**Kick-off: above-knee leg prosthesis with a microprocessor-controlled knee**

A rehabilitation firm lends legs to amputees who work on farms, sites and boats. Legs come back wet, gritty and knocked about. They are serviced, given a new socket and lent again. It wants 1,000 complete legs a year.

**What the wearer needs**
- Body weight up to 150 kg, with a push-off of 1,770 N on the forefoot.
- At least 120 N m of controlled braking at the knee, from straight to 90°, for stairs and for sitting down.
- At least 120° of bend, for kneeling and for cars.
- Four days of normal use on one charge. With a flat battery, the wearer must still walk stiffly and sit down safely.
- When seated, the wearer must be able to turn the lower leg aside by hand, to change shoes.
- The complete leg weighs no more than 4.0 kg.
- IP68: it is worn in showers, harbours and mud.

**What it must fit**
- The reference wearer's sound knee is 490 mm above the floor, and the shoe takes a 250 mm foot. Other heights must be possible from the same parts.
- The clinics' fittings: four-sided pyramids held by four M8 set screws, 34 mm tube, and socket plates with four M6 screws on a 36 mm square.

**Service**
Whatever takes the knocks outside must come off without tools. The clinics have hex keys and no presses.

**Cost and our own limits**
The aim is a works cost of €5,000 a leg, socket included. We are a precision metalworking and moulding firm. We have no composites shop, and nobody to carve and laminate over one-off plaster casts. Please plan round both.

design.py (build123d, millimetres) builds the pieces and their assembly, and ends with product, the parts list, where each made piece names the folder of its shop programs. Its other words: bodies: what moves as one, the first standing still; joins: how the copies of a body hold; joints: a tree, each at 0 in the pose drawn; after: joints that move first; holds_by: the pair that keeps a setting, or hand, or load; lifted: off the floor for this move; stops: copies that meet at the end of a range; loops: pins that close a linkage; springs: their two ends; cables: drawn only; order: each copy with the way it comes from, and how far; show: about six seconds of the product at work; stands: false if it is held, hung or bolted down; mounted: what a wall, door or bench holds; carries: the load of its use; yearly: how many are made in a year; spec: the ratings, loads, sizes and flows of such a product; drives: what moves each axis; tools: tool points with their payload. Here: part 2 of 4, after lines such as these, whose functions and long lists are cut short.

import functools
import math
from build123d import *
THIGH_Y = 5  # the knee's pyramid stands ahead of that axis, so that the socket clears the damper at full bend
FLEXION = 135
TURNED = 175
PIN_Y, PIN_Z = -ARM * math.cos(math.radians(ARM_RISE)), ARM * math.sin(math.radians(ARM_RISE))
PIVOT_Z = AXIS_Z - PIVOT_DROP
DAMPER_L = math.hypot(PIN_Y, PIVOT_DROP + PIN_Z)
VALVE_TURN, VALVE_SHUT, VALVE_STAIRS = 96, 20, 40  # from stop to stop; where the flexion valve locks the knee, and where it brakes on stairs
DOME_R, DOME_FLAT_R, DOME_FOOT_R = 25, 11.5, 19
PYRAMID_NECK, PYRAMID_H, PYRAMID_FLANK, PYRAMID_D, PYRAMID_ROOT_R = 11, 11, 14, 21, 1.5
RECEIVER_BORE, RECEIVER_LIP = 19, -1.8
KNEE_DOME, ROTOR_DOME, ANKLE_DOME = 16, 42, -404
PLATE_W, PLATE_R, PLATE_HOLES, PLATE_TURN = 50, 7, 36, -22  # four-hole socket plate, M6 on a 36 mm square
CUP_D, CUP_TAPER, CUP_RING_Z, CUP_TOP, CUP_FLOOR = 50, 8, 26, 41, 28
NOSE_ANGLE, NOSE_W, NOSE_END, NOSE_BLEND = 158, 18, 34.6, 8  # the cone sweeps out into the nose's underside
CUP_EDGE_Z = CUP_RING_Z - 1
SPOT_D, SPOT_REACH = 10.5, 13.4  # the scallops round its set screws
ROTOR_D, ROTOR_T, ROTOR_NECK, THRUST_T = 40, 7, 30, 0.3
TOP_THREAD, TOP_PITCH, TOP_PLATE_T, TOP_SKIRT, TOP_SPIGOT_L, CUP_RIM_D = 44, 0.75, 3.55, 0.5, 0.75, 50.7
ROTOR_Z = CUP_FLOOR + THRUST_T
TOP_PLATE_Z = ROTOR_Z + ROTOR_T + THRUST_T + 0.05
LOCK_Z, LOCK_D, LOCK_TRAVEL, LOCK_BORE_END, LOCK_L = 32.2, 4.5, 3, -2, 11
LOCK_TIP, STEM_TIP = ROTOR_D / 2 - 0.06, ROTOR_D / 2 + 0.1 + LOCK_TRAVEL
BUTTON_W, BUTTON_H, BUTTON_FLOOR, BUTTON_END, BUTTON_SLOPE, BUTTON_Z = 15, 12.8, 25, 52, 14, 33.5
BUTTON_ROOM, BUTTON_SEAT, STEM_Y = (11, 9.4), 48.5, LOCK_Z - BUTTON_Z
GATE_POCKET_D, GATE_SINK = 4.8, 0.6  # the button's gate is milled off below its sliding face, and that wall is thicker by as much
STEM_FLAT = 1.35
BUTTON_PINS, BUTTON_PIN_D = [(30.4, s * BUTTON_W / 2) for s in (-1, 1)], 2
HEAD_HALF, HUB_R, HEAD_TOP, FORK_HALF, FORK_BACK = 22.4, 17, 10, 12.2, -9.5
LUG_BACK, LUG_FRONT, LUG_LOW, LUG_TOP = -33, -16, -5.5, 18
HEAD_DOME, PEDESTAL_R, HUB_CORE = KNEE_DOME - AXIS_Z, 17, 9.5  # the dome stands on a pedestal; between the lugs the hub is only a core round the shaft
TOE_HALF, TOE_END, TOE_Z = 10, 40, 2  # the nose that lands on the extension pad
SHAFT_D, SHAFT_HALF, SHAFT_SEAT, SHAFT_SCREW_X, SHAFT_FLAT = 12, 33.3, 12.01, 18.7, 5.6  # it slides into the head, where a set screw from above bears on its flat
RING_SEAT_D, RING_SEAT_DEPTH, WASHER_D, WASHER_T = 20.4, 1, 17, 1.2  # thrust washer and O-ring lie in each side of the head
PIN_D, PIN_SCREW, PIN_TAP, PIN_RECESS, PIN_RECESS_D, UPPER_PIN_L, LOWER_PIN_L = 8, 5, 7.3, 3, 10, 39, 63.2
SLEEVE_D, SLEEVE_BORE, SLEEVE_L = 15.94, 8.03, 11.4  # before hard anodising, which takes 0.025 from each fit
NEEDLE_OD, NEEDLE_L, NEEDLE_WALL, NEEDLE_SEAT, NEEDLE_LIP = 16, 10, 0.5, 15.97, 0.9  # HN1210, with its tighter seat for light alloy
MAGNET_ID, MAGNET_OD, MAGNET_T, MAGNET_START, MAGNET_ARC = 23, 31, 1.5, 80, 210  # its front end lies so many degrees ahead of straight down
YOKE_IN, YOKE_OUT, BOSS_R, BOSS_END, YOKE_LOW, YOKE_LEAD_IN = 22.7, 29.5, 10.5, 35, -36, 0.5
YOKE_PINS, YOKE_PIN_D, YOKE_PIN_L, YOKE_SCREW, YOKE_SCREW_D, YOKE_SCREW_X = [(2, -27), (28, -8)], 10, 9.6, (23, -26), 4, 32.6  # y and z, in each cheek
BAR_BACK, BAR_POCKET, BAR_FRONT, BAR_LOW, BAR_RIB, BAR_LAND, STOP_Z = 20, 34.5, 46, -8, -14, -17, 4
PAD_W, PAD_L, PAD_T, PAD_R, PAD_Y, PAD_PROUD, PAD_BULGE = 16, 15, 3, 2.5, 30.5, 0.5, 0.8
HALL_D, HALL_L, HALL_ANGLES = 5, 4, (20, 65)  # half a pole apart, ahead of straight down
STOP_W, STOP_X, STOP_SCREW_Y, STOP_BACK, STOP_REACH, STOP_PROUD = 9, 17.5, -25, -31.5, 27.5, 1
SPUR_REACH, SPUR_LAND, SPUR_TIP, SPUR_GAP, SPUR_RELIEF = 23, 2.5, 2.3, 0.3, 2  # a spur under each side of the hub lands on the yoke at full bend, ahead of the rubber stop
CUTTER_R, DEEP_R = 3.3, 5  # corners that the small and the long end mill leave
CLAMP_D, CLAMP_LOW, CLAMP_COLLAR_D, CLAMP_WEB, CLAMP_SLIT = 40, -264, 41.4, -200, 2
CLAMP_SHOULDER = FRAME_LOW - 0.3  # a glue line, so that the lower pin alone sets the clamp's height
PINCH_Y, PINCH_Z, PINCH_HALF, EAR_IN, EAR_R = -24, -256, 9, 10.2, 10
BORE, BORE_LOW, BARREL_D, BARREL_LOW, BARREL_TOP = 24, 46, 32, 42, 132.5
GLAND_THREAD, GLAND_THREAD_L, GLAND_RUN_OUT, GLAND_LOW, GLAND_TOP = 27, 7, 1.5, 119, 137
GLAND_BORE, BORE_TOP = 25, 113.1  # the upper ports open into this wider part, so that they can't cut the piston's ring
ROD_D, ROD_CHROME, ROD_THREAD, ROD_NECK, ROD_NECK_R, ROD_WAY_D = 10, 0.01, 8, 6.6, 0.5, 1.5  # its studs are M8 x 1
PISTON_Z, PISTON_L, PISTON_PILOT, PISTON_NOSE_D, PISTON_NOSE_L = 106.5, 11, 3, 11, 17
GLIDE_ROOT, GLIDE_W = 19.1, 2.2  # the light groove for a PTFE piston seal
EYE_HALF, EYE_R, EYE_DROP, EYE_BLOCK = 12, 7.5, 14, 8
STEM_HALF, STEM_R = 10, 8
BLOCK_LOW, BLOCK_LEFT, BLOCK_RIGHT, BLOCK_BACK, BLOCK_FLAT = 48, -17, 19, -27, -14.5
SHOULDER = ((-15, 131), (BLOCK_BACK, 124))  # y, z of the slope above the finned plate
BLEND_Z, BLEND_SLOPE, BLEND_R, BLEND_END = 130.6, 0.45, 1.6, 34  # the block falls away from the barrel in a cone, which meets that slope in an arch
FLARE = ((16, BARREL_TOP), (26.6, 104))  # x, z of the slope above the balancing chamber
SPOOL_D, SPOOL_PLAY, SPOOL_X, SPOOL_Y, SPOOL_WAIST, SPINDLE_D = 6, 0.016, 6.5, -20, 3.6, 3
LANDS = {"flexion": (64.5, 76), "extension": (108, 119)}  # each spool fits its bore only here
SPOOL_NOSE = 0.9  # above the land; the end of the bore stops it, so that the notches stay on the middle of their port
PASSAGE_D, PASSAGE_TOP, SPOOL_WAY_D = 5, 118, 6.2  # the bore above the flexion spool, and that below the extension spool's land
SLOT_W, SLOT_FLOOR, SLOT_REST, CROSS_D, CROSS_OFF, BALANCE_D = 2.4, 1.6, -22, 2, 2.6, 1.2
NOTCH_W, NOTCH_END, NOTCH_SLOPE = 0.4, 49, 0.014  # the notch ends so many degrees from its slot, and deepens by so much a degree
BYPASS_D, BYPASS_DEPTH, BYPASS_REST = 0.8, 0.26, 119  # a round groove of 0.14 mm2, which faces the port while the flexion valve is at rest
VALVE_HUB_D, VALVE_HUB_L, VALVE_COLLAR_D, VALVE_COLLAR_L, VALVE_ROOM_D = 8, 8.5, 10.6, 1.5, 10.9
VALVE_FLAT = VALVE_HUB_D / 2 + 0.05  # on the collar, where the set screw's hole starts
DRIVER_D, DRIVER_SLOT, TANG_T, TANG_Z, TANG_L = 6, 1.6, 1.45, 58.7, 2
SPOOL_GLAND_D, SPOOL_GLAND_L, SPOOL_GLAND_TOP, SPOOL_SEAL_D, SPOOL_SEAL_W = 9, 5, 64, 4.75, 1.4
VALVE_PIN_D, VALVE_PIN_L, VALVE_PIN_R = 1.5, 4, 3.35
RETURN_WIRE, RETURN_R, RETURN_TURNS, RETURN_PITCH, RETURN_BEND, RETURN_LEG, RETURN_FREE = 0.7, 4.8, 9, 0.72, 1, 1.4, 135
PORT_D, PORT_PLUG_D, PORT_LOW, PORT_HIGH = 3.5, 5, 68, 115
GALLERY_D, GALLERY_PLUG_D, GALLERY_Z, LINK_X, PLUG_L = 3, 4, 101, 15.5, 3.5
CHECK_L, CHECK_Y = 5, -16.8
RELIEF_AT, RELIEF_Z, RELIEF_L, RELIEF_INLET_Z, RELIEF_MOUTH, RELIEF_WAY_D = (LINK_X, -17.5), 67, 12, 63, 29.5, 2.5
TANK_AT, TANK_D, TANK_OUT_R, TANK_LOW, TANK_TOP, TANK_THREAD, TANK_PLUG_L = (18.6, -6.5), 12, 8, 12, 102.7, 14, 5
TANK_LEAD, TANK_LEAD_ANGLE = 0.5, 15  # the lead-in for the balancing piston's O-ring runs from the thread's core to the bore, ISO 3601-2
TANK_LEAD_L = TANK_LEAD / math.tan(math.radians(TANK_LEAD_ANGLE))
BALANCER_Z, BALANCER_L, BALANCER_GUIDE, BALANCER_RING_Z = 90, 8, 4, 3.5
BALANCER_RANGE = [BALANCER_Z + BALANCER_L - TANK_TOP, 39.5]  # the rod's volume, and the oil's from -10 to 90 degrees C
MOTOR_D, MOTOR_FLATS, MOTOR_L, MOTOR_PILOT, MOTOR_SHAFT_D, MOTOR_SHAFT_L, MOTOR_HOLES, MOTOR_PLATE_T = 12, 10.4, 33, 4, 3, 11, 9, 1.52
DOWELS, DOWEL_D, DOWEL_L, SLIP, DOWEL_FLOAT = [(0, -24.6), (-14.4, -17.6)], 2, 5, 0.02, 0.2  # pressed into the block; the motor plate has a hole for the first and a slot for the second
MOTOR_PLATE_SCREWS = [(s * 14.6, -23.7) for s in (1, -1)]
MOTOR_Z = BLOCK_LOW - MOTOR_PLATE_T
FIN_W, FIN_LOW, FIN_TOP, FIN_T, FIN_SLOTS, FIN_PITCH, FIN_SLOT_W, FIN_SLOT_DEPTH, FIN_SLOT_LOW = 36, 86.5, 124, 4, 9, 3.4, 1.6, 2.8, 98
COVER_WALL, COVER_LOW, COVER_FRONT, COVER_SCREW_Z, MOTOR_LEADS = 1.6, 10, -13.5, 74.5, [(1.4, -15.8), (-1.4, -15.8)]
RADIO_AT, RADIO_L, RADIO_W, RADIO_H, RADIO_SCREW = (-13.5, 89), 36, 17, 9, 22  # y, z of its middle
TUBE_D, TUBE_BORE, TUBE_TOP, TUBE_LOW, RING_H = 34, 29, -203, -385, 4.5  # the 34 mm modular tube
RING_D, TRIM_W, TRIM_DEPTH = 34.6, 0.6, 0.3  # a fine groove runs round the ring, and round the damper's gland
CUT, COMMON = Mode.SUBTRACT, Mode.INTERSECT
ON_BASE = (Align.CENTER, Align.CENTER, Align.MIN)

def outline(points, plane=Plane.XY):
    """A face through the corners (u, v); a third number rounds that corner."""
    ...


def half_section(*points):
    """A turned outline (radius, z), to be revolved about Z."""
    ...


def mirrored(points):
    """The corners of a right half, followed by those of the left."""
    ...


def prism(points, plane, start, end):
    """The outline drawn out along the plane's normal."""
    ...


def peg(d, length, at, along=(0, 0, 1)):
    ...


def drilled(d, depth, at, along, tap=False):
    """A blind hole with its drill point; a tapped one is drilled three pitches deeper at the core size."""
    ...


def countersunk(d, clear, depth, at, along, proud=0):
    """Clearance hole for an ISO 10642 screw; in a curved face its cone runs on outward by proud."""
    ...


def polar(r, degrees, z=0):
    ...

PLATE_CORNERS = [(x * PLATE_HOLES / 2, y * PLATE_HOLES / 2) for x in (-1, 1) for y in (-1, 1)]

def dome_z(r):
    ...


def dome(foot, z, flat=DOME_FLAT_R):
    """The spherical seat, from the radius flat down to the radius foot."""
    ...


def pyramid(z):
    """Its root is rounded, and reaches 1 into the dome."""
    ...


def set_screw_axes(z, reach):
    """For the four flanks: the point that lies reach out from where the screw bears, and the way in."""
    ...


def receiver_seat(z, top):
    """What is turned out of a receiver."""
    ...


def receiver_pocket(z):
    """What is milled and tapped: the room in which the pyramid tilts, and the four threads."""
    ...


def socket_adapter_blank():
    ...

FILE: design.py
def make_socket_adapter():
    with BuildPart() as adapter:
        add(socket_adapter_blank())
        with BuildSketch():
            RectangleRounded(PLATE_W, PLATE_W, PLATE_R)
        extrude(amount=60, mode=COMMON)
        add(receiver_pocket(ROTOR_DOME), mode=CUT)
        with Locations(*PLATE_CORNERS):
            Hole(3)
    return adapter.part


# ---- Rotation adapter
TOP_SPANNER_HOLES = [(0, s * (ROTOR_NECK / 2 + 1.8), TOP_PLATE_T - 1.2) for s in (-1, 1)]
NOSE = Rot(0, 0, NOSE_ANGLE)  # its +x is the way of the button
LOCK_ANGLE = NOSE_ANGLE + TURNED - PLATE_TURN  # the lock pin's way in the rotor


def cup_outline():
    """Ring and nose at their lower edge."""
    with BuildSketch() as plan:
        Circle(CUP_D / 2)
        Rectangle(NOSE_END, NOSE_W, align=(Align.MIN, Align.CENTER))
        fillet(vertices().filter_by(lambda v: 20 < v.X < CUP_D / 2), 10)
        fillet(vertices().group_by(Axis.X)[-1], 0.5)
    return plan.face().rotate(Axis.Z, NOSE_ANGLE)


def rotator_cup_blank():
    lip, bore, thread, step, run_out = KNEE_DOME + RECEIVER_LIP, ROTOR_D / 2 + 0.03, TOP_THREAD / 2, TOP_PLATE_Z + TOP_PLATE_T, TOP_PLATE_Z + TOP_SPIGOT_L - 0.2
    core, seat = thread - TOP_PITCH / 2, TOP_PLATE_Z - TOP_SKIRT
    with BuildPart() as blank:
        revolve(half_section((0, lip), (15.8, lip), (CUP_D / 2 - 1, CUP_RING_Z, NOSE_BLEND), (37.5, CUP_RING_Z), (37.5, CUP_TOP), (CUP_RIM_D / 2, CUP_TOP), (CUP_RIM_D / 2, step), (thread, step), (thread, run_out), (core, run_out),
                             (core, seat), (bore + 0.2, seat), (bore, seat - 0.2), (bore, CUP_FLOOR), (0, CUP_FLOOR)), Axis.Z)
        add(receiver_seat(KNEE_DOME, CUP_TOP), mode=CUT)
    return blank.part


def make_rotator_cup():
    with BuildPart() as cup:
        extrude(cup_outline().translate((0, 0, CUP_EDGE_Z)), CUP_TOP - CUP_EDGE_Z, dir=(0, 0, 1), taper=-CUP_TAPER)
        Cylinder(CUP_D / 2 - 0.3, CUP_EDGE_Z, align=ON_BASE)
        add(rotator_cup_blank(), mode=COMMON)
        add(receiver_pocket(KNEE_DOME), mode=CUT)
        with BuildSketch(Plane(polar(BUTTON_FLOOR, NOSE_ANGLE, BUTTON_Z), x_dir=polar(1, NOSE_ANGLE + 90), z_dir=polar(1, NOSE_ANGLE))):
            RectangleRounded(BUTTON_W + 0.4, BUTTON_H + 0.4, 2.5)
        extrude(amount=15, mode=CUT)
        add(peg(LOCK_D, 12, polar(15, NOSE_ANGLE, LOCK_Z), polar(1, NOSE_ANGLE)), mode=CUT)
        add([peg(BUTTON_PIN_D, 20, Vector(*at, 24).rotate(Axis.Z, NOSE_ANGLE)) for at in BUTTON_PINS], mode=CUT)
        add([drilled(SPOT_D, 4, at, way) for at, way in set_screw_axes(KNEE_DOME, SPOT_REACH + 4)], mode=CUT)
    return cup.part


def rotor_blank():
    r, neck, top = ROTOR_D / 2, ROTOR_NECK / 2, ROTOR_Z + ROTOR_T
    with BuildPart() as blank:
        revolve(half_section((0, ROTOR_Z), (r - 0.4, ROTOR_Z), (r, ROTOR_Z + 0.4), (r, top), (neck, top), (neck, ROTOR_DOME + dome_z(neck)), (0, ROTOR_DOME + dome_z(neck))), Axis.Z)
        add(dome(neck, ROTOR_DOME))
        add(peg(PYRAMID_D, PYRAMID_H, (0, 0, ROTOR_DOME)))
    return blank.part


def make_rotor():
    with BuildPart() as rotor:
        add(rotor_blank())
        split(bisect_by=Plane.XY.offset(ROTOR_DOME), keep=Keep.BOTTOM)
        add(pyramid(ROTOR_DOME))
        add(peg(LOCK_D, 25, polar(LOCK_BORE_END, LOCK_ANGLE, LOCK_Z), polar(1, LOCK_ANGLE)), mode=CUT)
    return rotor.part


def make_top_plate():
    """A ring nut, since the whole knee moment prises at it; dished, so that the socket adapter can tilt"""
    neck, skirt, thread, dish = ROTOR_NECK / 2 + 0.05, ROTOR_D / 2 + 0.1, TOP_THREAD / 2, TOP_PLATE_T - 1.2
    with BuildPart() as plate:
        revolve(half_section((neck, 0), (skirt, 0), (skirt, -TOP_SKIRT), (thread - 0.5, -TOP_SKIRT), (thread - 0.5, TOP_SPIGOT_L - 0.3), (thread, TOP_SPIGOT_L), (thread, TOP_PLATE_T), (thread - 0.3, TOP_PLATE_T),
                             (neck + 3, dish), (neck, dish)), Axis.Z)
        add([drilled(2, 1.2, at, (0, 0, -1)) for at in TOP_SPANNER_HOLES], mode=CUT)
    return plate.part


def washer(outer, inner, thick):
    with BuildPart() as ring:
        Cylinder(outer / 2, thick, align=ON_BASE)
        Hole(inner / 2)
    return ring.part


def make_rotor_washer():
    return washer(ROTOR_D - 0.2, ROTOR_D - 4, THRUST_T)


def make_lock_pin():
    """z runs outward from the rotor's axis; the tail guides the spring and ends the travel"""
    r, back, tail = LOCK_D / 2 - 0.02, LOCK_TIP - LOCK_L, LOCK_BORE_END + 0.2
    with BuildPart() as pin:
        revolve(half_section((0, tail), (1.15, tail), (1.45, tail + 0.3), (1.45, back), (r, back), (r, LOCK_TIP - 0.7), (r - 0.7, LOCK_TIP), (0, LOCK_TIP)), Axis.Z)
    return pin.part


def button_moulding():
    """z runs outward from the rotor's axis, x across, y up. Its stem pushes the lock pin out of the cup; it fits the pin's hole, so that stem and mouth guide the button 12 mm apart."""
    back, lean = BUTTON_FLOOR + LOCK_TRAVEL, math.radians(BUTTON_SLOPE)
    with BuildPart() as button:
        with BuildSketch(Plane.XY.offset(back)):
            RectangleRounded(BUTTON_W, BUTTON_H, 2.5)
        extrude(amount=BUTTON_END + 3 - back, taper=0.6)
        split(bisect_by=Plane((0, 0, BUTTON_END), z_dir=(0, -math.sin(lean), math.cos(lean))), keep=Keep.BOTTOM)
        fillet(faces().sort_by(Axis.Z)[-1].edges(), 1.6)
        add(button_room(), mode=CUT)
        with Locations((0, STEM_Y, STEM_TIP)):
            Cone(LOCK_D / 2 - 0.13, LOCK_D / 2 + 0.1, BUTTON_SEAT - STEM_TIP, align=ON_BASE)
        add(prism([(STEM_Y - 2.6, STEM_TIP), (STEM_Y - STEM_FLAT, STEM_TIP), (STEM_Y - STEM_FLAT - 0.25, BUTTON_SEAT), (STEM_Y - 2.6, BUTTON_SEAT)], Plane.YZ, -3, 3), mode=CUT)  # room for the mould's core
        add(button_notches(), mode=CUT)
    return button.part


def make_release_button():
    with BuildPart() as button:
        add(button_moulding())
        add(peg(GATE_POCKET_D, 2, (0, BUTTON_H / 2 - GATE_SINK, BUTTON_FLOOR + LOCK_TRAVEL), (0, 1, 0)), mode=CUT)
    return button.part


def button_room():
    with BuildPart() as room:
        with BuildSketch(Plane.XY.offset(BUTTON_FLOOR + LOCK_TRAVEL)), Locations((0, -GATE_SINK / 2)):
            RectangleRounded(*BUTTON_ROOM, 1.5)
        extrude(amount=BUTTON_SEAT - BUTTON_FLOOR - LOCK_TRAVEL, taper=0.5)
    return room.part


def button_notches():
    """A cross pin lies in each and keeps the button in. They end in a ramp, inside the cup's mouth"""
    notches = []
    for along, across in BUTTON_PINS:
        out = math.copysign(1, across)
        floor, end = across - 1.15 * out, along + 0.6 + LOCK_TRAVEL
        notches.append(prism([(floor, along - 1), (floor, end), (floor + 3 * out, end + 2), (across + 20 * out, end + 2.4), (across + 20 * out, along - 1.4)], Plane.XZ, -9, 9))
    return notches


# ---- Knee head
LUG_SIDE = [(LUG_FRONT, HEAD_TOP), (LUG_FRONT, LUG_TOP), (LUG_BACK + 5, LUG_TOP), (LUG_BACK, LUG_TOP - 6), (LUG_BACK, LUG_LOW + 7), (STOP_BACK, LUG_LOW)]
HEAD_PLAN = mirrored([(0, FORK_BACK), (FORK_HALF, FORK_BACK, CUTTER_R), (FORK_HALF, LUG_BACK), (HEAD_HALF - 6, LUG_BACK), (HEAD_HALF, LUG_BACK + 3), (HEAD_HALF, DOME_FOOT_R + 0.3, 3), (TOE_HALF, DOME_FOOT_R + 0.3, CUTTER_R), (TOE_HALF, TOE_END, 3)])[1:]
HUB_GAPS = [(mirrored([(FORK_HALF, LUG_BACK), (FORK_HALF, TOE_END)]), -HUB_CORE), (mirrored([(FORK_HALF, HUB_CORE, CUTTER_R), (FORK_HALF, TOE_END)]), TOE_Z)]  # plan and roof, under the core and ahead of it


def at_full_bend(reach, height=STOP_Z):
    """The point of the head that comes to lie so far ahead of the axis, and so high above it."""
    return tuple(Vector(reach, height).rotate(Axis.Z, -FLEXION))[:2]


SPUR_END, SPUR_BACK = at_full_bend(SPUR_REACH), at_full_bend(SPUR_REACH, STOP_Z - SPUR_TIP)
SPUR_SIDE = [(SPUR_BACK[0], LUG_LOW, CUTTER_R), SPUR_BACK, SPUR_END, at_full_bend(SPUR_REACH - SPUR_LAND), at_full_bend(HUB_CORE, STOP_Z - SPUR_RELIEF)]
HEAD_LOW = SPUR_END[1]


def head_side():
    with BuildSketch(Plane.YZ) as side:
        add(outline([*LUG_SIDE, *SPUR_SIDE, (10, TOE_Z), (TOE_END, TOE_Z), (TOE_END, HEAD_TOP - 2), (TOE_END - 2, HEAD_TOP)]))
        Circle(HUB_R)
        with Locations((0, HEAD_TOP)):
            Rectangle(-2 * LUG_FRONT, 20, align=(Align.CENTER, Align.MIN), mode=CUT)
        fillet([v for v in vertices() if abs(math.hypot(v.X, v.Y) - HUB_R) < 0.01 and (v.Y < LUG_LOW or abs(v.Y - TOE_Z) < 0.01)], CUTTER_R)
    return side.sketch

def make_knee_head():
    with BuildPart() as head:
        extrude(head_side(), HEAD_HALF, both=True)
        add(prism(HEAD_PLAN, Plane.XY, -20, 20), mode=COMMON)
        with Locations((0, THIGH_Y)):
            add([peg(2 * PEDESTAL_R, HEAD_DOME + dome_z(PEDESTAL_R) - HEAD_TOP, (0, 0, HEAD_TOP)), dome(PEDESTAL_R, HEAD_DOME), pyramid(HEAD_DOME)])
        add([prism(plan, Plane.XY, HEAD_LOW - 1, roof) for plan, roof in HUB_GAPS], mode=CUT)  # for lightness
        add([peg(RING_SEAT_D, RING_SEAT_DEPTH, (s * HEAD_HALF, 0, 0), (-s, 0, 0)) for s in (-1, 1)], mode=CUT)
        with Locations(Plane.YZ):
            Hole(SHAFT_SEAT / 2)
            with Locations((PIN_Y, PIN_Z)):
                Hole(PIN_D / 2)
        add([peg(PIN_RECESS_D, PIN_RECESS, (s * HEAD_HALF, PIN_Y, PIN_Z), (-s, 0, 0)) for s in (-1, 1)], mode=CUT)  # for the heads of the pin's screws
        add([drilled(3, 6, (s * STOP_X, STOP_SCREW_Y, LUG_LOW), (0, 0, 1), tap=True) for s in (-1, 1)], mode=CUT)
        add(peg(3, HEAD_TOP, (SHAFT_SCREW_X, 0, 0)), mode=CUT)  # for the shaft's set screw
        with BuildSketch(Plane.YZ.offset(-HEAD_HALF)):  # seat of the ring magnet, open at the top
            Circle(MAGNET_OD / 2 + 0.05)
            Circle(MAGNET_ID / 2 - 0.05, mode=CUT)
        extrude(amount=MAGNET_T + 0.1, mode=CUT)
    return head.part


def make_angle_magnet():
    """Magnetised through its thickness, as a sine of two waves a turn, so that the steel head is its back iron: 140 mT at the crests, where the sensors pass.

    The two sensors read sine and cosine; the angle comes from their ratio, which end float and warmth leave alone"""
    with BuildPart() as magnet:
        revolve(half_section((MAGNET_ID / 2, 0), (MAGNET_OD / 2, 0), (MAGNET_OD / 2, MAGNET_T), (MAGNET_ID / 2, MAGNET_T)), Axis.Z, MAGNET_ARC)
    return magnet.part


STOP_FACE = [at_full_bend(reach, STOP_Z + STOP_PROUD) for reach in (SPUR_REACH + SPUR_GAP, STOP_REACH)]  # it meets the yoke just before the spur does
STOP_FRONT = at_full_bend(SPUR_REACH + SPUR_GAP, STOP_Z - SPUR_TIP - SPUR_GAP)
STOP_SIDE = [(STOP_BACK, LUG_LOW), (STOP_FRONT[0], LUG_LOW, CUTTER_R), STOP_FRONT, *STOP_FACE, (-22.5, -17), (-27.5, -17), (STOP_BACK, -12.5)]


def stop_screw_hole():
    return Solid.revolve(half_section((0, 0), (3.03, 0), (3.05, -3), (3.5, -30), (0, -30)), 360, Axis.Z).translate((0, STOP_SCREW_Y, LUG_LOW))


def make_flexion_stop():
    """It cushions the spur's landing at full bend; hard ones that lap over the spur take off 7.5, 15 or 22.5 degrees. 90 Shore A; its screw clamps a bonded spacer."""
    with BuildPart() as stop:
        extrude(outline(STOP_SIDE, Plane.YZ), STOP_W / 2, both=True)
        add(stop_screw_hole(), mode=CUT)
    return stop.part


def make_main_shaft():
    """The needles run on it, so it is 60 HRC; it lies in grease, behind the O-rings and caps"""
    with BuildPart() as shaft:
        Cylinder(SHAFT_D / 2 - 0.003, 2 * SHAFT_HALF)
        chamfer(edges().filter_by(GeomType.CIRCLE), 0.5)
        with Locations((-SHAFT_FLAT, 0, SHAFT_SCREW_X)):  # the flat keeps the set screw's mark off the needles' way
            Box(2, SHAFT_D, 5, align=(Align.MAX, Align.CENTER, Align.CENTER), mode=CUT)
    return shaft.part


def damper_pin(length):
    """Ground to f7 for the bushes; a screw in each end keeps it, so that the damper comes out with a hex key"""
    with BuildPart() as pin:
        Cylinder(PIN_D / 2 - 0.01, length)
        chamfer(edges().filter_by(GeomType.CIRCLE), 0.5)
        add([drilled(PIN_SCREW, PIN_TAP, (0, 0, s * length / 2), (0, 0, -s), tap=True) for s in (-1, 1)], mode=CUT)
    return pin.part


def make_upper_pin():
    return damper_pin(UPPER_PIN_L)


def make_lower_pin():
    return damper_pin(LOWER_PIN_L)


def make_pivot_sleeve():
    """Bonded in the frame's side: the lower pin ties frame and tube clamp together"""
    with BuildPart() as sleeve:
        Cylinder(SLEEVE_D / 2, SLEEVE_L, align=ON_BASE)
        chamfer(edges().filter_by(GeomType.CIRCLE).sort_by(Axis.Z)[0], 0.5)
        Hole(SLEEVE_BORE / 2)
    return sleeve.part


def make_yoke_pin():
    """Bonded through frame and yoke. Four of them hold the knee axis in the shin, with or without the adhesive"""
    return slug(YOKE_PIN_D - 0.06, YOKE_PIN_L, 0.5)


def make_thrust_washer():  # an O-ring round it keeps water from the needles
    return washer(WASHER_D, SHAFT_D + 0.2, WASHER_T)


def make_bearing_cap():
    r = NEEDLE_OD / 2
    with BuildPart() as cap:
        revolve(half_section((0, -1.1), (r - 0.17, -1.1), (r - 0.07, 0), (BOSS_R - 0.5, 0), (BOSS_R - 0.53, 1), (0, 1)), Axis.Z)
    return cap.part


# ---- Yoke: the frame's insert with both bearing seats and the abutment, pinned, screwed and bonded in it
YOKE_GAP, LUG_GAP = (mirrored([(YOKE_IN, -20), (YOKE_IN, *corner)]) for corner in ((BAR_BACK, CUTTER_R), (BAR_POCKET, DEEP_R)))
RIB_GAP = mirrored([(YOKE_IN, -20), (YOKE_IN, BAR_FRONT + 10)])  # under the bar it is open from cheek to cheek, so that its rib ends in a land
YOKE_SIDE = [(-BOSS_R, BOSS_R, BOSS_R), (-BOSS_R, -6, 8), (-6, YOKE_LOW, 4), (BAR_BACK + 9, YOKE_LOW, 4), (BAR_POCKET + 3, BAR_RIB, 5), (BAR_FRONT, BAR_RIB, 1), (BAR_FRONT, BOSS_R - 3, 1), (BAR_FRONT - 3, BOSS_R, 1)]
YOKE_PLAN = mirrored([(BOSS_END + 1, -20), (BOSS_END + 1, BAR_POCKET), (YOKE_OUT, BAR_POCKET), (YOKE_OUT - 4, BAR_FRONT - 4, 8), (YOKE_OUT - 10, BAR_FRONT + 1)])  # it clears the frame's front corners
TOE_POCKET = mirrored([(TOE_HALF + 4, 10), (TOE_HALF + 4, BAR_BACK), (TOE_HALF + 0.6, BAR_BACK + 1.2), (TOE_HALF + 0.6, TOE_END + 1.3, CUTTER_R)])
PAD_POCKET = mirrored([(PAD_W / 2 + PAD_BULGE, PAD_Y + s * (PAD_L / 2 + PAD_BULGE), CUTTER_R) for s in (-1, 1)])
STOP_POCKET = [(FORK_HALF - 0.5, 10), (YOKE_IN, 10), (YOKE_IN, BAR_POCKET, DEEP_R), (FORK_HALF - 0.5, BAR_POCKET, DEEP_R)]
HALLS = [tuple(polar((MAGNET_ID + MAGNET_OD) / 4, angle - 90))[:2] for angle in HALL_ANGLES]  # y and z, on the magnet's middle line
HALL_FORK, HALL_EXIT = (HALLS[1][0], HALLS[0][1] - 6), (HALLS[1][0], YOKE_LOW - 2)
HALL_GROOVES, HALL_GROOVE_W = [(HALLS[0], HALL_FORK), (HALLS[1], HALL_EXIT)], 2.4


def make_yoke():
    """The nose squeezes its pad by a sixth, and then lands on the rim of the pad's pocket."""
    with BuildPart() as yoke:
        add(prism(YOKE_SIDE, Plane.YZ, -YOKE_OUT, YOKE_OUT))
        add(peg(2 * BOSS_R, 2 * BOSS_END, (-BOSS_END, 0, 0), (1, 0, 0)))
        add(prism(YOKE_PLAN, Plane.XY, YOKE_LOW - 1, 20), mode=COMMON)
        add(prism(YOKE_GAP, Plane.XY, YOKE_LOW - 1, 20), mode=CUT)
        add(prism(LUG_GAP, Plane.XY, YOKE_LOW - 1, BAR_LOW), mode=CUT)
        add(prism(RIB_GAP, Plane.XY, YOKE_LOW - 1, BAR_LAND), mode=CUT)
        add(prism(TOE_POCKET, Plane.XY, TOE_Z - PAD_PROUD, 20), mode=CUT)
        add(prism(PAD_POCKET, Plane.XY, TOE_Z - PAD_T, 20), mode=CUT)
        add([prism([(s * x, *rest) for x, *rest in STOP_POCKET], Plane.XY, YOKE_LOW - 1, STOP_Z) for s in (-1, 1)], mode=CUT)
        lead_in = mirrored([(YOKE_IN - 1, BOSS_R - YOKE_LEAD_IN - 1), (YOKE_IN + YOKE_LEAD_IN + 1, BOSS_R + 1)])
        add(prism(lead_in, Plane.XZ, -BOSS_R, BOSS_R), mode=CUT)  # for the O-rings in the head's sides
        with BuildSketch(Plane.YZ.offset(-YOKE_OUT)):  # way of the angle sensors' lead
            for start, end in HALL_GROOVES:
                SlotCenterPoint((Vector(start) + Vector(end)) / 2, end, HALL_GROOVE_W)
        extrude(amount=2, mode=CUT)
        add([peg(HALL_D + 0.1, 15, (-BOSS_END, *at), (1, 0, 0)) for at in HALLS], mode=CUT)
        add([peg(NEEDLE_SEAT, 15, (s * (YOKE_IN + NEEDLE_LIP), 0, 0), (s, 0, 0)) for s in (-1, 1)], mode=CUT)
        add([peg(d, 15, (s * (YOKE_IN - 1), *at), (s, 0, 0)) for d, at in ((SHAFT_D + 0.5, (0, 0)), (YOKE_SCREW_D, YOKE_SCREW)) for s in (-1, 1)], mode=CUT)
        add([peg(YOKE_PIN_D, 15, (s * (YOKE_IN - CUTTER_R), *at), (s, 0, 0)) for at in YOKE_PINS for s in (-1, 1)], mode=CUT)
    return yoke.part


def make_extension_pad():  # polyurethane of 95 Shore A
    with BuildPart() as pad:
        with BuildSketch():
            RectangleRounded(PAD_W, PAD_L, PAD_R)
        extrude(amount=PAD_T)
    return pad.part


# ---- Tube clamp with the ears of the lower pivot
CLAMP_TOP = PIVOT_Z + EAR_R
PINCH_LUG = mirrored([(PINCH_HALF, -10), (PINCH_HALF, PINCH_Y - 6, 2)])
PINCH_H = CLAMP_SHOULDER - CLAMP_LOW
SOCKET_HOLE, CROSS_SLOT_Y = 9, -6


def tube_clamp_blank():
    r, bore = CLAMP_D / 2, TUBE_D / 2 + 0.02
    with BuildPart() as blank:
        revolve(half_section((bore + 0.6, CLAMP_LOW), (31.5, CLAMP_LOW), (31.5, CLAMP_SHOULDER), (r, CLAMP_SHOULDER), (r, CLAMP_TOP), (SOCKET_HOLE / 2, CLAMP_TOP), (SOCKET_HOLE / 2, TUBE_TOP),
                             (bore, TUBE_TOP), (bore, CLAMP_LOW + 0.6)), Axis.Z)
    return blank.part


def clamp_collar():
    with BuildSketch() as plan:
        Circle(CLAMP_COLLAR_D / 2)
        add(outline(PINCH_LUG))
        fillet([v for v in vertices() if abs(abs(v.X) - PINCH_HALF) < 0.01 and v.Y > -20], CUTTER_R)
    return plan.face()


EAR_SIDE = mirrored([(25, CLAMP_WEB), (15, CLAMP_WEB, 5), (EAR_R, CLAMP_TOP, 8)])


def make_tube_clamp():
    with BuildPart() as clamp:
        extrude(clamp_collar().translate((0, 0, CLAMP_LOW)), PINCH_H, dir=(0, 0, 1))
        add(peg(CLAMP_D, CLAMP_WEB - CLAMP_SHOULDER, (0, 0, CLAMP_SHOULDER)))
        add(prism([*EAR_SIDE, (-25, CLAMP_WEB - 1), (25, CLAMP_WEB - 1)], Plane.YZ, -25, 25))
        add(tube_clamp_blank(), mode=COMMON)
        with Locations((0, 0, CLAMP_WEB)):
            Box(2 * EAR_IN, 60, 50, align=ON_BASE, mode=CUT)
        add(peg(PIN_D, 60, (-30, 0, PIVOT_Z), (1, 0, 0)), mode=CUT)
        with Locations((0, -25, CLAMP_LOW)):  # the slit, and the cross slot that lets the collar close
            Box(CLAMP_SLIT, 30, PINCH_H, align=ON_BASE, mode=CUT)
        with Locations((0, CROSS_SLOT_Y - 20, CLAMP_SHOULDER - CLAMP_SLIT)):
            Box(60, 40, CLAMP_SLIT, align=ON_BASE, mode=CUT)
        add([peg(d, 15, (0, PINCH_Y, PINCH_Z), (s, 0, 0)) for d, s in ((5.5, 1), (5, -1))], mode=CUT)
    return clamp.part


# ---- Damper
BARREL = [((0, 0), BARREL_D / 2)]
TANK = [(TANK_AT, TANK_OUT_R)]
SPOOL_AT = [(SPOOL_X, SPOOL_Y), (-SPOOL_X, SPOOL_Y)]  # flexion valve, extension valve
PORTS = [(x, z) for x, _ in SPOOL_AT for z in (PORT_LOW, PORT_HIGH)]
CHECKS = [(SPOOL_X, PORT_HIGH), (-SPOOL_X, PORT_LOW)]  # the other two ports are throttled
SPOOL_MOUTH, TANK_MOUTH = BLOCK_LOW + VALVE_HUB_L + VALVE_COLLAR_L + 0.45, TANK_LOW + TANK_PLUG_L + 3
TANK_POST, BLEED_TAP = BALANCER_Z - BALANCER_GUIDE - BALANCER_RANGE[1] - TANK_LOW, 7.5


def belt(circles):
    """The face inside a line drawn taut round the circles ((x, y), r), which are listed anticlockwise."""
    ways = []
    for (a, r), (b, s) in zip(circles, circles[1:] + circles[:1]):
        span = Vector(b) - Vector(a)
        ways.append(math.degrees(math.atan2(span.Y, span.X) - math.acos((r - s) / span.length)))
    edges = []
    for k, (at, r) in enumerate(circles):
        (following, s), sweep = circles[(k + 1) % len(circles)], (ways[k] - ways[k - 1]) % 360
        edges.append(Edge.make_three_point_arc(*(Vector(at) + polar(r, ways[k - 1] + share * sweep) for share in (0, 0.5, 1))))
        edges.append(Edge.make_line(Vector(at) + polar(r, ways[k]), Vector(following) + polar(s, ways[k])))
    return Face(Wire(edges))


def cylinder_steps():
    """The body's sections from the pivot up: face, from, to. Under the block, its flat back closes the motor cover."""
    corner = lambda x, y, r=2: ((x - math.copysign(r, x), y - math.copysign(r, y)), r)
    stem = [corner(x * STEM_HALF, y * STEM_R, 2.5) for x, y in ((1, 1), (-1, 1), (-1, -1), (1, -1))]
    rear = [corner(BLOCK_LEFT, -2), corner(BLOCK_LEFT, BLOCK_BACK), corner(BLOCK_RIGHT, BLOCK_BACK), *TANK]
    flat = outline(mirrored([(40, BLOCK_FLAT), (40, 30)]))
    return [(belt(stem), -STEM_R, TANK_LOW), ((belt(stem[:2] + rear) & flat).face(), TANK_LOW, BARREL_LOW), ((belt(BARREL + rear) & flat).face(), BARREL_LOW, BLOCK_LOW), (belt(BARREL + rear), BLOCK_LOW, BARREL_TOP)]


def cylinder_drillings():
    """The oil ways: diameter, start, direction, depth. The gallery joins both valves, the link joins it to the balancing chamber."""
    rear = lambda x, z: (x, BLOCK_BACK, z)
    ways = [*((PORT_D, rear(x, z), (0, 1, 0), 19.5) for x, z in PORTS), (GALLERY_D, (BLOCK_LEFT, SPOOL_Y, GALLERY_Z), (1, 0, 0), LINK_X - BLOCK_LEFT + 0.5), (GALLERY_D, rear(LINK_X, GALLERY_Z), (0, 1, 0), 18)]
    seats = [(PORT_PLUG_D if d == PORT_D else GALLERY_PLUG_D, at, along, CHECK_Y + CHECK_L - BLOCK_BACK if (at[0], at[2]) in CHECKS else PLUG_L) for d, at, along, _ in ways]
    return ways, seats


RELIEF_IN = -Vector(RELIEF_AT).normalized()
RELIEF_PLUGS = [(PORT_PLUG_D, Vector(*RELIEF_AT, BLOCK_LOW), Vector(0, 0, 1)), (GALLERY_PLUG_D, Vector(0, 0, RELIEF_INLET_Z) - RELIEF_IN * RELIEF_MOUTH, RELIEF_IN)]


def relief_drillings():
    """From under the piston to the relief valve, and from that up to the link: ways and seats, as above."""
    (seat, foot, up), (plug, mouth, inward) = RELIEF_PLUGS
    outside = mouth - inward * 2
    return [(RELIEF_WAY_D, Vector(*RELIEF_AT, RELIEF_Z + RELIEF_L), up, GALLERY_Z - RELIEF_Z - RELIEF_L - 0.3), (GALLERY_D, outside, inward, RELIEF_MOUTH + 3 - BORE / 2)], [(seat, foot, up, RELIEF_Z + RELIEF_L - BLOCK_LOW), (plug, outside, inward, PLUG_L + 2)]


CYLINDER_TAPS = [(3, (0, BLOCK_BACK, COVER_SCREW_Z), (0, 1, 0), 7.5), (2.5, (BLOCK_LEFT, -13.5, RADIO_AT[1] + RADIO_SCREW - 1), (1, 0, 0), 5),
                 *((2, (*at, BLOCK_LOW), (0, 0, 1), 5.5) for at in MOTOR_PLATE_SCREWS)]


def spool_bores():
    """Place, diameter and upper end: of the two bores that are reamed and honed for the lands, and of the two that only lead oil."""
    flexion, extension = SPOOL_AT
    return [(at, SPOOL_D, top + 1) for at, (_, top) in zip(SPOOL_AT, LANDS.values())], [(flexion, PASSAGE_D, PASSAGE_TOP), (extension, SPOOL_WAY_D, LANDS["extension"][0] - 1)]


def blend_z(r):
    return BLEND_Z - BLEND_SLOPE * (r - BARREL_D / 2)


def slope_cutter(line, plane):
    (a, b), (c, d) = line
    return prism([(2 * a - c, 2 * b - d), (2 * c - a, 2 * d - b), (2 * c - a, 200), (2 * a - c, 200)], plane, -50, 50)


def make_cylinder():
    with BuildPart() as body:
        for face, low, high in cylinder_steps():
            extrude(face.translate((0, 0, low)), high - low, dir=(0, 0, 1))
        revolve(half_section((BARREL_D / 2 + 0.05, GLAND_TOP), (BARREL_D / 2 + 0.05, BLEND_Z, BLEND_R), (BLEND_END, blend_z(BLEND_END)), (BLEND_END, GLAND_TOP)), Axis.Z, mode=CUT)
        add(prism([*mirrored([(STEM_R, 0), (STEM_R, -STEM_R, STEM_R - 0.01)]), (-20, 0), (-20, -20), (20, -20), (20, 0)], Plane.YZ, -20, 20), mode=CUT)  # round end of the eye
        add([slope_cutter(SHOULDER, Plane.YZ), slope_cutter(FLARE, Plane.XZ)], mode=CUT)
        add(peg(PIN_D + 2, 30, (-15, 0, 0), (1, 0, 0)), mode=CUT)
        top = BARREL_TOP - GLAND_THREAD_L
        mouth = top - GLAND_RUN_OUT
        revolve(half_section((0, BORE_LOW), (BORE / 2, BORE_LOW), (BORE / 2, BORE_TOP - 0.85), (GLAND_BORE / 2, BORE_TOP), (GLAND_BORE / 2, mouth - 0.7), (GLAND_BORE / 2 + 0.4, mouth),
                             (GLAND_THREAD / 2 - 0.5, mouth), (GLAND_THREAD / 2 - 0.5, top), (GLAND_THREAD / 2, top), (GLAND_THREAD / 2, GLAND_TOP), (0, GLAND_TOP)), Axis.Z, mode=CUT)
        add([peg(TANK_D, TANK_TOP - TANK_LOW, (*TANK_AT, TANK_LOW)), peg(TANK_THREAD, TANK_PLUG_L + 0.5, (*TANK_AT, TANK_LOW)), peg(TANK_THREAD - 1, TANK_MOUTH - TANK_LOW, (*TANK_AT, TANK_LOW))], mode=CUT)
        with Locations((*TANK_AT, TANK_MOUTH)):  # lead-in for the O-ring
            Cone(TANK_D / 2 + TANK_LEAD, TANK_D / 2 - TANK_LEAD, 2 * TANK_LEAD_L, align=ON_BASE, mode=CUT)
        for at in SPOOL_AT:
            add([peg(VALVE_ROOM_D, SPOOL_MOUTH - BLOCK_LOW, (*at, BLOCK_LOW)), peg(SPOOL_GLAND_D, SPOOL_GLAND_TOP - BLOCK_LOW, (*at, BLOCK_LOW))], mode=CUT)
        for bores in spool_bores():
            add([drilled(d, top - BLOCK_LOW, (*at, BLOCK_LOW), (0, 0, 1)) for at, d, top in bores], mode=CUT)
        add([drilled(DOWEL_D - SLIP, DOWEL_L, (*at, BLOCK_LOW), (0, 0, 1)) for at in DOWELS], mode=CUT)
        ways, seats = cylinder_drillings()
        add([peg(d, depth, at, along) for d, at, along, depth in ways], mode=CUT)
        add([drilled(d, depth, at, along) for d, at, along, depth in seats], mode=CUT)
        for holes in relief_drillings():
            add([drilled(d, depth, at, along) for d, at, along, depth in holes], mode=CUT)
        add([drilled(d, depth, at, along, tap=True) for d, at, along, depth in CYLINDER_TAPS], mode=CUT)
    return body.part


GLAND_RING_Z, SEAL_TOP, WIPER_D, WIPER_H, GLAND_TRIM_Z = 120.9, 129, 16, 3, 134
GLAND_ROOT, BACK_UP_T = 22.6, 1  # a back-up ring lies on the air side of the O-ring, and closes the gap against 250 bar
GLAND_GROOVE = (GLAND_RING_Z - 1, GLAND_RING_Z + 1 + BACK_UP_T)
SPANNER_HOLES = [(0, s * 11.5, GLAND_TOP) for s in (-1, 1)]


def trim_groove(r, z):
    return [(r, z), (r - TRIM_DEPTH, z), (r - TRIM_DEPTH, z + TRIM_W), (r, z + TRIM_W)]


def make_gland():
    spigot, thread, flange, low = GLAND_BORE / 2 - 0.03, GLAND_THREAD / 2, BARREL_D / 2, BARREL_TOP - GLAND_THREAD_L + 0.5
    with BuildPart() as gland:
        revolve(half_section((9, GLAND_LOW), (spigot - 0.4, GLAND_LOW), (spigot, GLAND_LOW + 0.4), (spigot, GLAND_GROOVE[0]), *((GLAND_ROOT / 2, z) for z in GLAND_GROOVE), (spigot, GLAND_GROOVE[1]),
                             (spigot, low), (thread - 0.7, low), (thread, low + 0.7), (thread, BARREL_TOP - 2), (thread - 0.7, BARREL_TOP - 2), (thread - 0.7, BARREL_TOP), (flange, BARREL_TOP), *trim_groove(flange, GLAND_TRIM_Z),
                             (flange, GLAND_TOP - 0.8), (flange - 0.8, GLAND_TOP), (WIPER_D / 2 + 0.3, GLAND_TOP), (WIPER_D / 2, GLAND_TOP - 0.3), (WIPER_D / 2, GLAND_TOP - WIPER_H),
                             (ROD_D / 2 + 0.15, GLAND_TOP - WIPER_H), (ROD_D / 2 + 0.15, SEAL_TOP), (9, SEAL_TOP)), Axis.Z)
        add([drilled(2.5, 2.5, at, (0, 0, -1)) for at in SPANNER_HOLES], mode=CUT)  # for a pin spanner
    return gland.part


def make_rod_guide():
    """It also closes the groove of the rod seal"""
    with BuildPart() as guide:
        revolve(half_section((ROD_D / 2 + 0.02, 0), (9.02, 0), (9.02, 3.8), (8.7, 4.2), (ROD_D / 2 + 0.02, 4.2)), Axis.Z)
    return guide.part


ROD_LOW, ROD_TOP, ROD_STUD, ROD_RELIEF, ROD_LEAD = PISTON_Z + PISTON_L - PISTON_PILOT, DAMPER_L - EYE_DROP, 8, 1.6, 0.8
ROD_GROUND, ROD_PORT_Z = ROD_D - 0.01 - 2 * ROD_CHROME, PISTON_Z + PISTON_L + 1


def piston_rod_blank():
    r, t, neck = ROD_GROUND / 2, ROD_THREAD / 2, ROD_NECK / 2
    stud = lambda z, s: [(neck, z, ROD_NECK_R), (neck, z + s * ROD_RELIEF, ROD_NECK_R), (t, z + s * ROD_RELIEF), (t, z + s * (ROD_STUD - 0.7)), (t - 0.7, z + s * ROD_STUD), (0, z + s * ROD_STUD)]
    with BuildPart() as blank:
        revolve(half_section(*reversed(stud(ROD_LOW, -1)), (r, ROD_LOW), (r, ROD_TOP - ROD_LEAD), (r - 0.3, ROD_TOP), *stud(ROD_TOP, 1)), Axis.Z)  # the cone leads it into seal and wiper
    return blank.part


def make_piston_rod():
    """Tempered right through to 34 HRC. The relief valve in the piston holds its pull to 9.4 kN, 290 MPa in the necks; the rod side's oil reaches that valve through the lower stud"""
    with BuildPart() as rod:
        add(piston_rod_blank())
        add(drilled(ROD_WAY_D, ROD_PORT_Z - ROD_LOW + ROD_STUD, (0, 0, ROD_LOW - ROD_STUD), (0, 0, 1)), mode=CUT)
        add(peg(ROD_WAY_D, ROD_D, (-ROD_D / 2, 0, ROD_PORT_Z), (1, 0, 0)), mode=CUT)
    return rod.part


PISTON_RING_Z, PISTON_SPANNER_HOLES, PISTON_SPANNER_DEPTH = PISTON_Z + 3.2, [(s * 7.4, 0, PISTON_Z) for s in (-1, 1)], 2
NOSE_LOW, NOSE_THREAD_END = PISTON_Z - PISTON_NOSE_L, PISTON_Z - 1.5
NOSE_SEAT = NOSE_LOW + 1.5


def make_piston():
    """Of bronze, so that its lands guide it. The rod's ground end centres it; a pin spanner tightens it against the eye. Its nose holds the rod side's relief valve"""
    r, root, z, top, pilot = BORE / 2 - 0.03, GLIDE_ROOT / 2, PISTON_RING_Z, PISTON_Z + PISTON_L, ROD_D / 2 + 0.01
    nose, thread, seat, outlet = PISTON_NOSE_D / 2, ROD_THREAD / 2, PORT_PLUG_D / 2, RELIEF_WAY_D / 2
    with BuildPart() as piston:
        revolve(half_section((outlet, NOSE_LOW), (nose - 0.5, NOSE_LOW), (nose, NOSE_LOW + 0.5), (nose, PISTON_Z, 0.5), (r - 0.4, PISTON_Z), (r, PISTON_Z + 0.4), (r, z - GLIDE_W / 2), (root, z - GLIDE_W / 2),
                             (root, z + GLIDE_W / 2), (r, z + GLIDE_W / 2), (r, z + 3.3), (r - 3.2, top), (pilot + 0.3, top), (pilot, top - 0.3), (pilot, ROD_LOW), (thread, ROD_LOW), (thread, NOSE_THREAD_END),
                             (thread - 0.5, NOSE_THREAD_END), (thread - 0.5, NOSE_SEAT + RELIEF_L), (seat, NOSE_SEAT + RELIEF_L), (seat, NOSE_SEAT), (outlet, NOSE_SEAT)), Axis.Z)
        add([drilled(2.5, PISTON_SPANNER_DEPTH, at, (0, 0, 1)) for at in PISTON_SPANNER_HOLES], mode=CUT)
    return piston.part


EYE_SIDE = [(-EYE_R - 1.6, EYE_R - 0.1, EYE_R), (-EYE_R - 1.6, -EYE_DROP + 3, 3), (-7, -EYE_DROP), (6.5, -EYE_DROP), (6.5, 0), (0, EYE_R - 0.1)]
EYE_BEVEL = 4
EYE_REAR = mirrored([(EYE_BLOCK - EYE_BEVEL * math.tan(math.radians(30)), -EYE_DROP), (EYE_BLOCK, EYE_BEVEL - EYE_DROP), (EYE_BLOCK, 20)])


def make_rod_eye():
    with BuildPart() as eye:
        add(prism(EYE_SIDE, Plane.YZ, -EYE_BLOCK, EYE_BLOCK))
        add(prism(EYE_REAR, Plane.XZ, -20, 20), mode=COMMON)
        add(peg(2 * EYE_R, 2 * EYE_HALF, (-EYE_HALF, 0, 0), (1, 0, 0)))
        add([peg(PIN_D + 2, 30, (-15, 0, 0), (1, 0, 0)), peg(ROD_THREAD, EYE_DROP, (0, 0, -EYE_DROP))], mode=CUT)
    return eye.part


VALVE_HUB_LOW, VALVE_SOCKET_END, DRIVER_TOP = BLOCK_LOW + 0.15, MOTOR_Z + MOTOR_SHAFT_L + 0.7, TANG_Z + TANG_L
VALVE_SHOULDER = VALVE_HUB_LOW + VALVE_HUB_L + VALVE_COLLAR_L
VALVE_SCREW_Z, SPOOL_RING_Z = VALVE_SHOULDER - VALVE_COLLAR_L, SPOOL_GLAND_TOP - SPOOL_SEAL_W + 0.5
SPOOL_FOOT, TANG_TOP = LANDS["flexion"][0], DRIVER_TOP + 0.3
WAIST = (SPOOL_FOOT + 1, LANDS["extension"][0])  # it feeds the check valve under the piston
# Height of the port, that of the hole which joins the slots, their direction at rest, and the side of their notches.
METERED = {"flexion": (PORT_LOW, PORT_LOW + CROSS_OFF, SLOT_REST, 1), "extension": (PORT_HIGH, PORT_HIGH - CROSS_OFF, 90, -1)}
RETURN_LEGS = [Vector(s * RETURN_BEND, -RETURN_R) for s in (-1, 1)]  # in the motor plate, in the hub's collar
RETURN_LOW = RETURN_BEND + 0.1
RETURN_HIGH = RETURN_LOW + RETURN_TURNS * RETURN_PITCH
RETURN_TIPS = (RETURN_LOW - RETURN_BEND - RETURN_LEG, RETURN_HIGH + RETURN_BEND + RETURN_LEG)

RETURN_HOLE, STOP_SLOT_W, STOP_SLOT_H = 1, 1.6, 2.7


def spool_blank(way):
    r, spindle, waist, top = (SPOOL_D - SPOOL_PLAY) / 2, SPINDLE_D / 2, SPOOL_WAIST / 2, LANDS[way][1]
    neck = [(r, WAIST[0]), (waist, WAIST[0]), (waist, WAIST[1]), (r, WAIST[1])] if way == "extension" else []
    with BuildPart() as blank:
        revolve(half_section((0, TANG_Z), (spindle - 0.3, TANG_Z), (spindle, TANG_Z + 0.3), (spindle, SPOOL_FOOT), (r, SPOOL_FOOT), *neck, (r, top), (r - 0.3, top + SPOOL_NOSE), (0, top + SPOOL_NOSE)), Axis.Z)
    return blank.part


def notch_floor(direction, side):
    """The floor of a metering notch, from the edge of its slot until it has run out."""
    edge = math.degrees(math.asin(SLOT_W / SPOOL_D))
    return Edge.make_three_point_arc(*(polar(SPOOL_D / 2 - NOTCH_SLOPE * (NOTCH_END - angle), direction + side * angle) for angle in (edge, NOTCH_END - 8, NOTCH_END + 8)))


def spool(way):
    """One short land guides it, and its tang floats in the hub's slot, so that the motor can't press it against its bore. Slots and notches come in opposite pairs,
    and a cross hole leads the port's pressure behind it, so that the oil doesn't either. The slots pass the swing, and vent both ends of the land.

    For 25 degrees before them only the tapered notches are open, by 0.011 mm2 a degree"""
    (low, high), (port, cross, first, side) = LANDS[way], METERED[way]
    with BuildPart() as valve:
        add(spool_blank(way))
        with Locations(*((0, s * (TANG_T + SPINDLE_D) / 2, TANG_Z) for s in (-1, 1))):
            Box(SPOOL_D, SPINDLE_D, TANG_TOP - TANG_Z, align=ON_BASE, mode=CUT)
        for direction in (first, first + 180):
            with BuildSketch(Plane(polar(SLOT_FLOOR, direction, (low + high) / 2), x_dir=(0, 0, 1), z_dir=polar(1, direction))):
                SlotCenterToCenter(high - low + 2 * SPOOL_NOSE, SLOT_W)
            extrude(amount=SPOOL_D / 2, mode=CUT)
            floor = notch_floor(direction, side)
            corners = [floor @ 1, (floor @ 1) * 1.5, polar(SPOOL_D, direction), floor @ 0 - floor % 0, floor @ 0]
            extrude(Face(Wire([floor, *(Edge.make_line(a, b) for a, b in zip(corners, corners[1:]))])).translate((0, 0, port - NOTCH_W / 2)), NOTCH_W, dir=(0, 0, 1), mode=CUT)
        add([peg(d, 2 * SPOOL_D, polar(-SPOOL_D, direction, z), polar(1, direction)) for d, direction, z in ((BALANCE_D, first + 90, port), (CROSS_D, first, cross))], mode=CUT)
    return valve.part


def make_flexion_spool():
    """At rest only its bypass is open: the knee yields as in stance, at 60 degrees a second under 75 N m, and takes no current. From 14 to 27 degrees it is shut; then notches and slots open"""
    r = BYPASS_D / 2
    end = polar(SPOOL_D / 2 - BYPASS_DEPTH + r, BYPASS_REST, PORT_LOW + 0.5)
    with BuildPart() as valve:
        add(spool("flexion"))
        add(Solid.revolve(half_section((0, 0), (r, 0), (r, PORT_LOW - SPOOL_FOOT + 1 + r, r - 0.01), (0, PORT_LOW - SPOOL_FOOT + 1 + r)), 360, Axis.Z).translate((end.X, end.Y, SPOOL_FOOT - 0.5)), mode=CUT)
    return valve.part


def make_extension_spool():
    """At rest it is wide open; it is shut from 85 degrees on"""
    return spool("extension")


def make_spool_gland():
    """Pressed into the block, with sealant. Its O-ring runs on the thin spindle, at the balancing chamber's pressure; the spindle clears its bore"""
    r, skirt, bore, seal, floor = SPOOL_GLAND_D / 2 + 0.01, DRIVER_D / 2 + 0.2, SPINDLE_D / 2 + 0.15, SPOOL_SEAL_D / 2, SPOOL_GLAND_TOP - SPOOL_SEAL_W
    low = SPOOL_GLAND_TOP - SPOOL_GLAND_L
    with BuildPart() as gland:
        revolve(half_section((skirt, low), (r, low), (r, SPOOL_GLAND_TOP - 0.6), (r - 0.3, SPOOL_GLAND_TOP), (seal + 0.15, SPOOL_GLAND_TOP), (seal, SPOOL_GLAND_TOP - 0.3), (seal, floor), (bore, floor),
                             (bore, TANG_TOP), (skirt, TANG_TOP)), Axis.Z)
    return gland.part


def stop_slot():
    """The way of the stop pin, as the hub sees it."""
    return Edge.make_three_point_arc(*(polar(VALVE_PIN_R, 90 - share * VALVE_TURN) for share in (0, 0.5, 1)))


def valve_hub_blank():
    hub, collar, driver, socket, step = VALVE_HUB_D / 2, VALVE_COLLAR_D / 2, DRIVER_D / 2, (MOTOR_SHAFT_D + SLIP) / 2, VALVE_HUB_LOW + VALVE_HUB_L
    with BuildPart() as blank:
        revolve(half_section((socket, VALVE_HUB_LOW), (hub, VALVE_HUB_LOW), (hub, step), (collar, step), (collar, VALVE_SHOULDER), (driver, VALVE_SHOULDER), (driver, DRIVER_TOP - 0.3), (driver - 0.3, DRIVER_TOP),
                             (0, DRIVER_TOP), (0, VALVE_SOCKET_END), (socket, VALVE_SOCKET_END)), Axis.Z)
    return blank.part


def make_valve_hub():
    """Fast on the motor's shaft, it takes the spring's side load and both stops, and gives the spool only torque"""
    with BuildPart() as hub:
        add(valve_hub_blank())
        with BuildSketch(Plane.XY.offset(VALVE_HUB_LOW)):
            SlotArc(stop_slot(), STOP_SLOT_W)
        extrude(amount=STOP_SLOT_H, mode=CUT)
        with Locations((0, 0, TANG_Z)):
            Box(VALVE_COLLAR_D, DRIVER_SLOT, TANG_L, align=ON_BASE, mode=CUT)
        split(bisect_by=Plane.XZ.offset(-VALVE_FLAT))
        add([peg(RETURN_HOLE, VALVE_SHOULDER - VALVE_HUB_LOW, RETURN_LEGS[1] + Vector(0, 0, VALVE_HUB_LOW)), peg(2, 6, (0, 0, VALVE_SCREW_Z), (0, 1, 0))], mode=CUT)
    return hub.part


def make_return_spring():
    """A torsion spring round the hub, of 20 N mm at rest and 34 at the far stop. Gearhead and O-ring drag by 8, and by 13 after a long dwell, so without current it turns the valve home"""
    low, high, wire = RETURN_LOW, RETURN_HIGH, RETURN_WIRE / 2
    with BuildPart() as spring:
        revolve(half_section((RETURN_R - wire, low - wire), (RETURN_R + wire, low - wire), (RETURN_R + wire, high + wire), (RETURN_R - wire, high + wire)), Axis.Z)
        for leg, z, way in zip(RETURN_LEGS, (low, high), (-1, 1)):
            start = Vector(0, -RETURN_R, z)
            end = leg + Vector(0, 0, z + way * RETURN_BEND)
            path = Wire([Edge.make_tangent_arc(start, (way, 0, 0), end), Edge.make_line(end, end + Vector(0, 0, way * RETURN_LEG))])
            add(Solid.sweep(Face(Wire.make_circle(wire - 0.02, Plane(start, z_dir=(way, 0, 0)))), path))
    return spring.part


def make_balancing_piston():
    """It floats on its spring and the air behind it, so its O-ring sees 6 bar at most. The damper is filled through its chamber; the last air leaves by the screw in its middle"""
    r, root, z, low = TANK_D / 2 - 0.05, TANK_D / 2 - 1.2, BALANCER_RING_Z, -BALANCER_GUIDE
    with BuildPart() as piston:
        revolve(half_section((0, low), (3.7, low), (4, low + 0.3), (4, 0), (r, 0), (r, z - 1), (root, z - 1), (root, z + 1), (r, z + 1), (r, z + 2.2), (r - 1, z + 2.8), (r - 1, BALANCER_L), (0, BALANCER_L)), Axis.Z)
        add([peg(2.5, 20, (0, 0, low)), peg(3, BLEED_TAP, (0, 0, low))], mode=CUT)
    return piston.part


def make_balancing_plug():
    """Bedded in thread sealant: the air behind the piston stays shut in, dry and clean, and helps the spring. Its post guides the spring and stops the piston"""
    r = TANK_THREAD / 2
    with BuildPart() as plug:
        revolve(half_section((0, 0), (r, 0), (r, TANK_PLUG_L - 0.6), (r - 0.6, TANK_PLUG_L), (4, TANK_PLUG_L), (4, TANK_POST - 0.3), (3.7, TANK_POST), (3, TANK_POST), (3, TANK_PLUG_L + 3), (0, TANK_PLUG_L + 3)), Axis.Z)
        Box(TANK_THREAD, 2, 3, mode=CUT)
    return plug.part


MOTOR_SCREWS = [(x + s * MOTOR_HOLES / 2, y) for x, y in SPOOL_AT for s in (-1, 1)]


def dowel_slot():
    """It points at the first dowel, so that it clocks the plate whatever their distance"""
    first, second = map(Vector, DOWELS)
    with BuildSketch() as slot:
        SlotCenterPoint(second, second + (second - first).normalized() * DOWEL_FLOAT, DOWEL_D + SLIP)
    return slot.face()


def make_motor_plate():
    with BuildPart() as plate:
        with BuildSketch():
            with Locations((0, SPOOL_Y - 0.6)):
                RectangleRounded(-2 * BLOCK_LEFT - 0.6, 12, 2)
        extrude(amount=MOTOR_PLATE_T)
        with Locations(*SPOOL_AT):
            Hole((MOTOR_PILOT + SLIP) / 2)
            with Locations((0, VALVE_PIN_R)):
                Hole(VALVE_PIN_D / 2)
            with Locations(RETURN_LEGS[0]):
                Hole(RETURN_HOLE / 2)
        with Locations(*MOTOR_PLATE_SCREWS):
            Hole(1.1)
        with Locations(DOWELS[0]):
            Hole((DOWEL_D + SLIP) / 2)
        extrude(dowel_slot(), MOTOR_PLATE_T, dir=(0, 0, 1), mode=CUT)
        add([countersunk(1.6, 1.8, MOTOR_PLATE_T, (*p, MOTOR_PLATE_T), (0, 0, -1)) for p in MOTOR_SCREWS], mode=CUT)
    return plate.part


FIN_PLAN = mirrored([(5, COVER_SCREW_Z - 5, 4), (5, FIN_LOW, CUTTER_R), (FIN_W / 2 - 7, FIN_LOW, 4), (FIN_W / 2, FIN_LOW + 7, 8), (FIN_W / 2, FIN_TOP - 9, 8), (FIN_W / 2 - 6, FIN_TOP, 4)])
FIN_SLOT_AT = [((k - FIN_SLOTS // 2) * FIN_PITCH, FIN_SLOT_LOW, FIN_TOP - 6) for k in range(FIN_SLOTS)]  # x, from, to


def make_finned_plate():
    """Its y runs up the damper, its z to the rear."""
    with BuildPart() as plate:
        extrude(outline(FIN_PLAN), FIN_T)
        chamfer(faces().sort_by(Axis.Z)[-1].edges(), 0.6)
        with BuildSketch(Plane.XY.offset(FIN_T)):
            for x, low, high in FIN_SLOT_AT:
                with Locations((x, (low + high) / 2)):
                    SlotCenterToCenter(high - low, FIN_SLOT_W, rotation=90)
        extrude(amount=-FIN_SLOT_DEPTH, mode=CUT)
        add(prism([(-FIN_W, 0), (FIN_W, 0), (FIN_W, FIN_LOW + 1), (-FIN_W, FIN_LOW + 1)], Plane.XY, -1, COVER_WALL), mode=CUT)  # its tongue lies on the motor cover
        with Locations((0, COVER_SCREW_Z, FIN_T)):
            Hole(1.7)
    return plate.part


COVER_BACK = BLOCK_BACK - COVER_WALL
COVER_WING, COVER_NOTCH = FLARE[1][1] + 2, RADIO_AT[1] - RADIO_L / 2 - 1  # the upper ends of its right and left wall
GROMMET_PLAN, GROMMET_T = mirrored([(6, -20, 2), (6.3, COVER_FRONT)]), 1.5
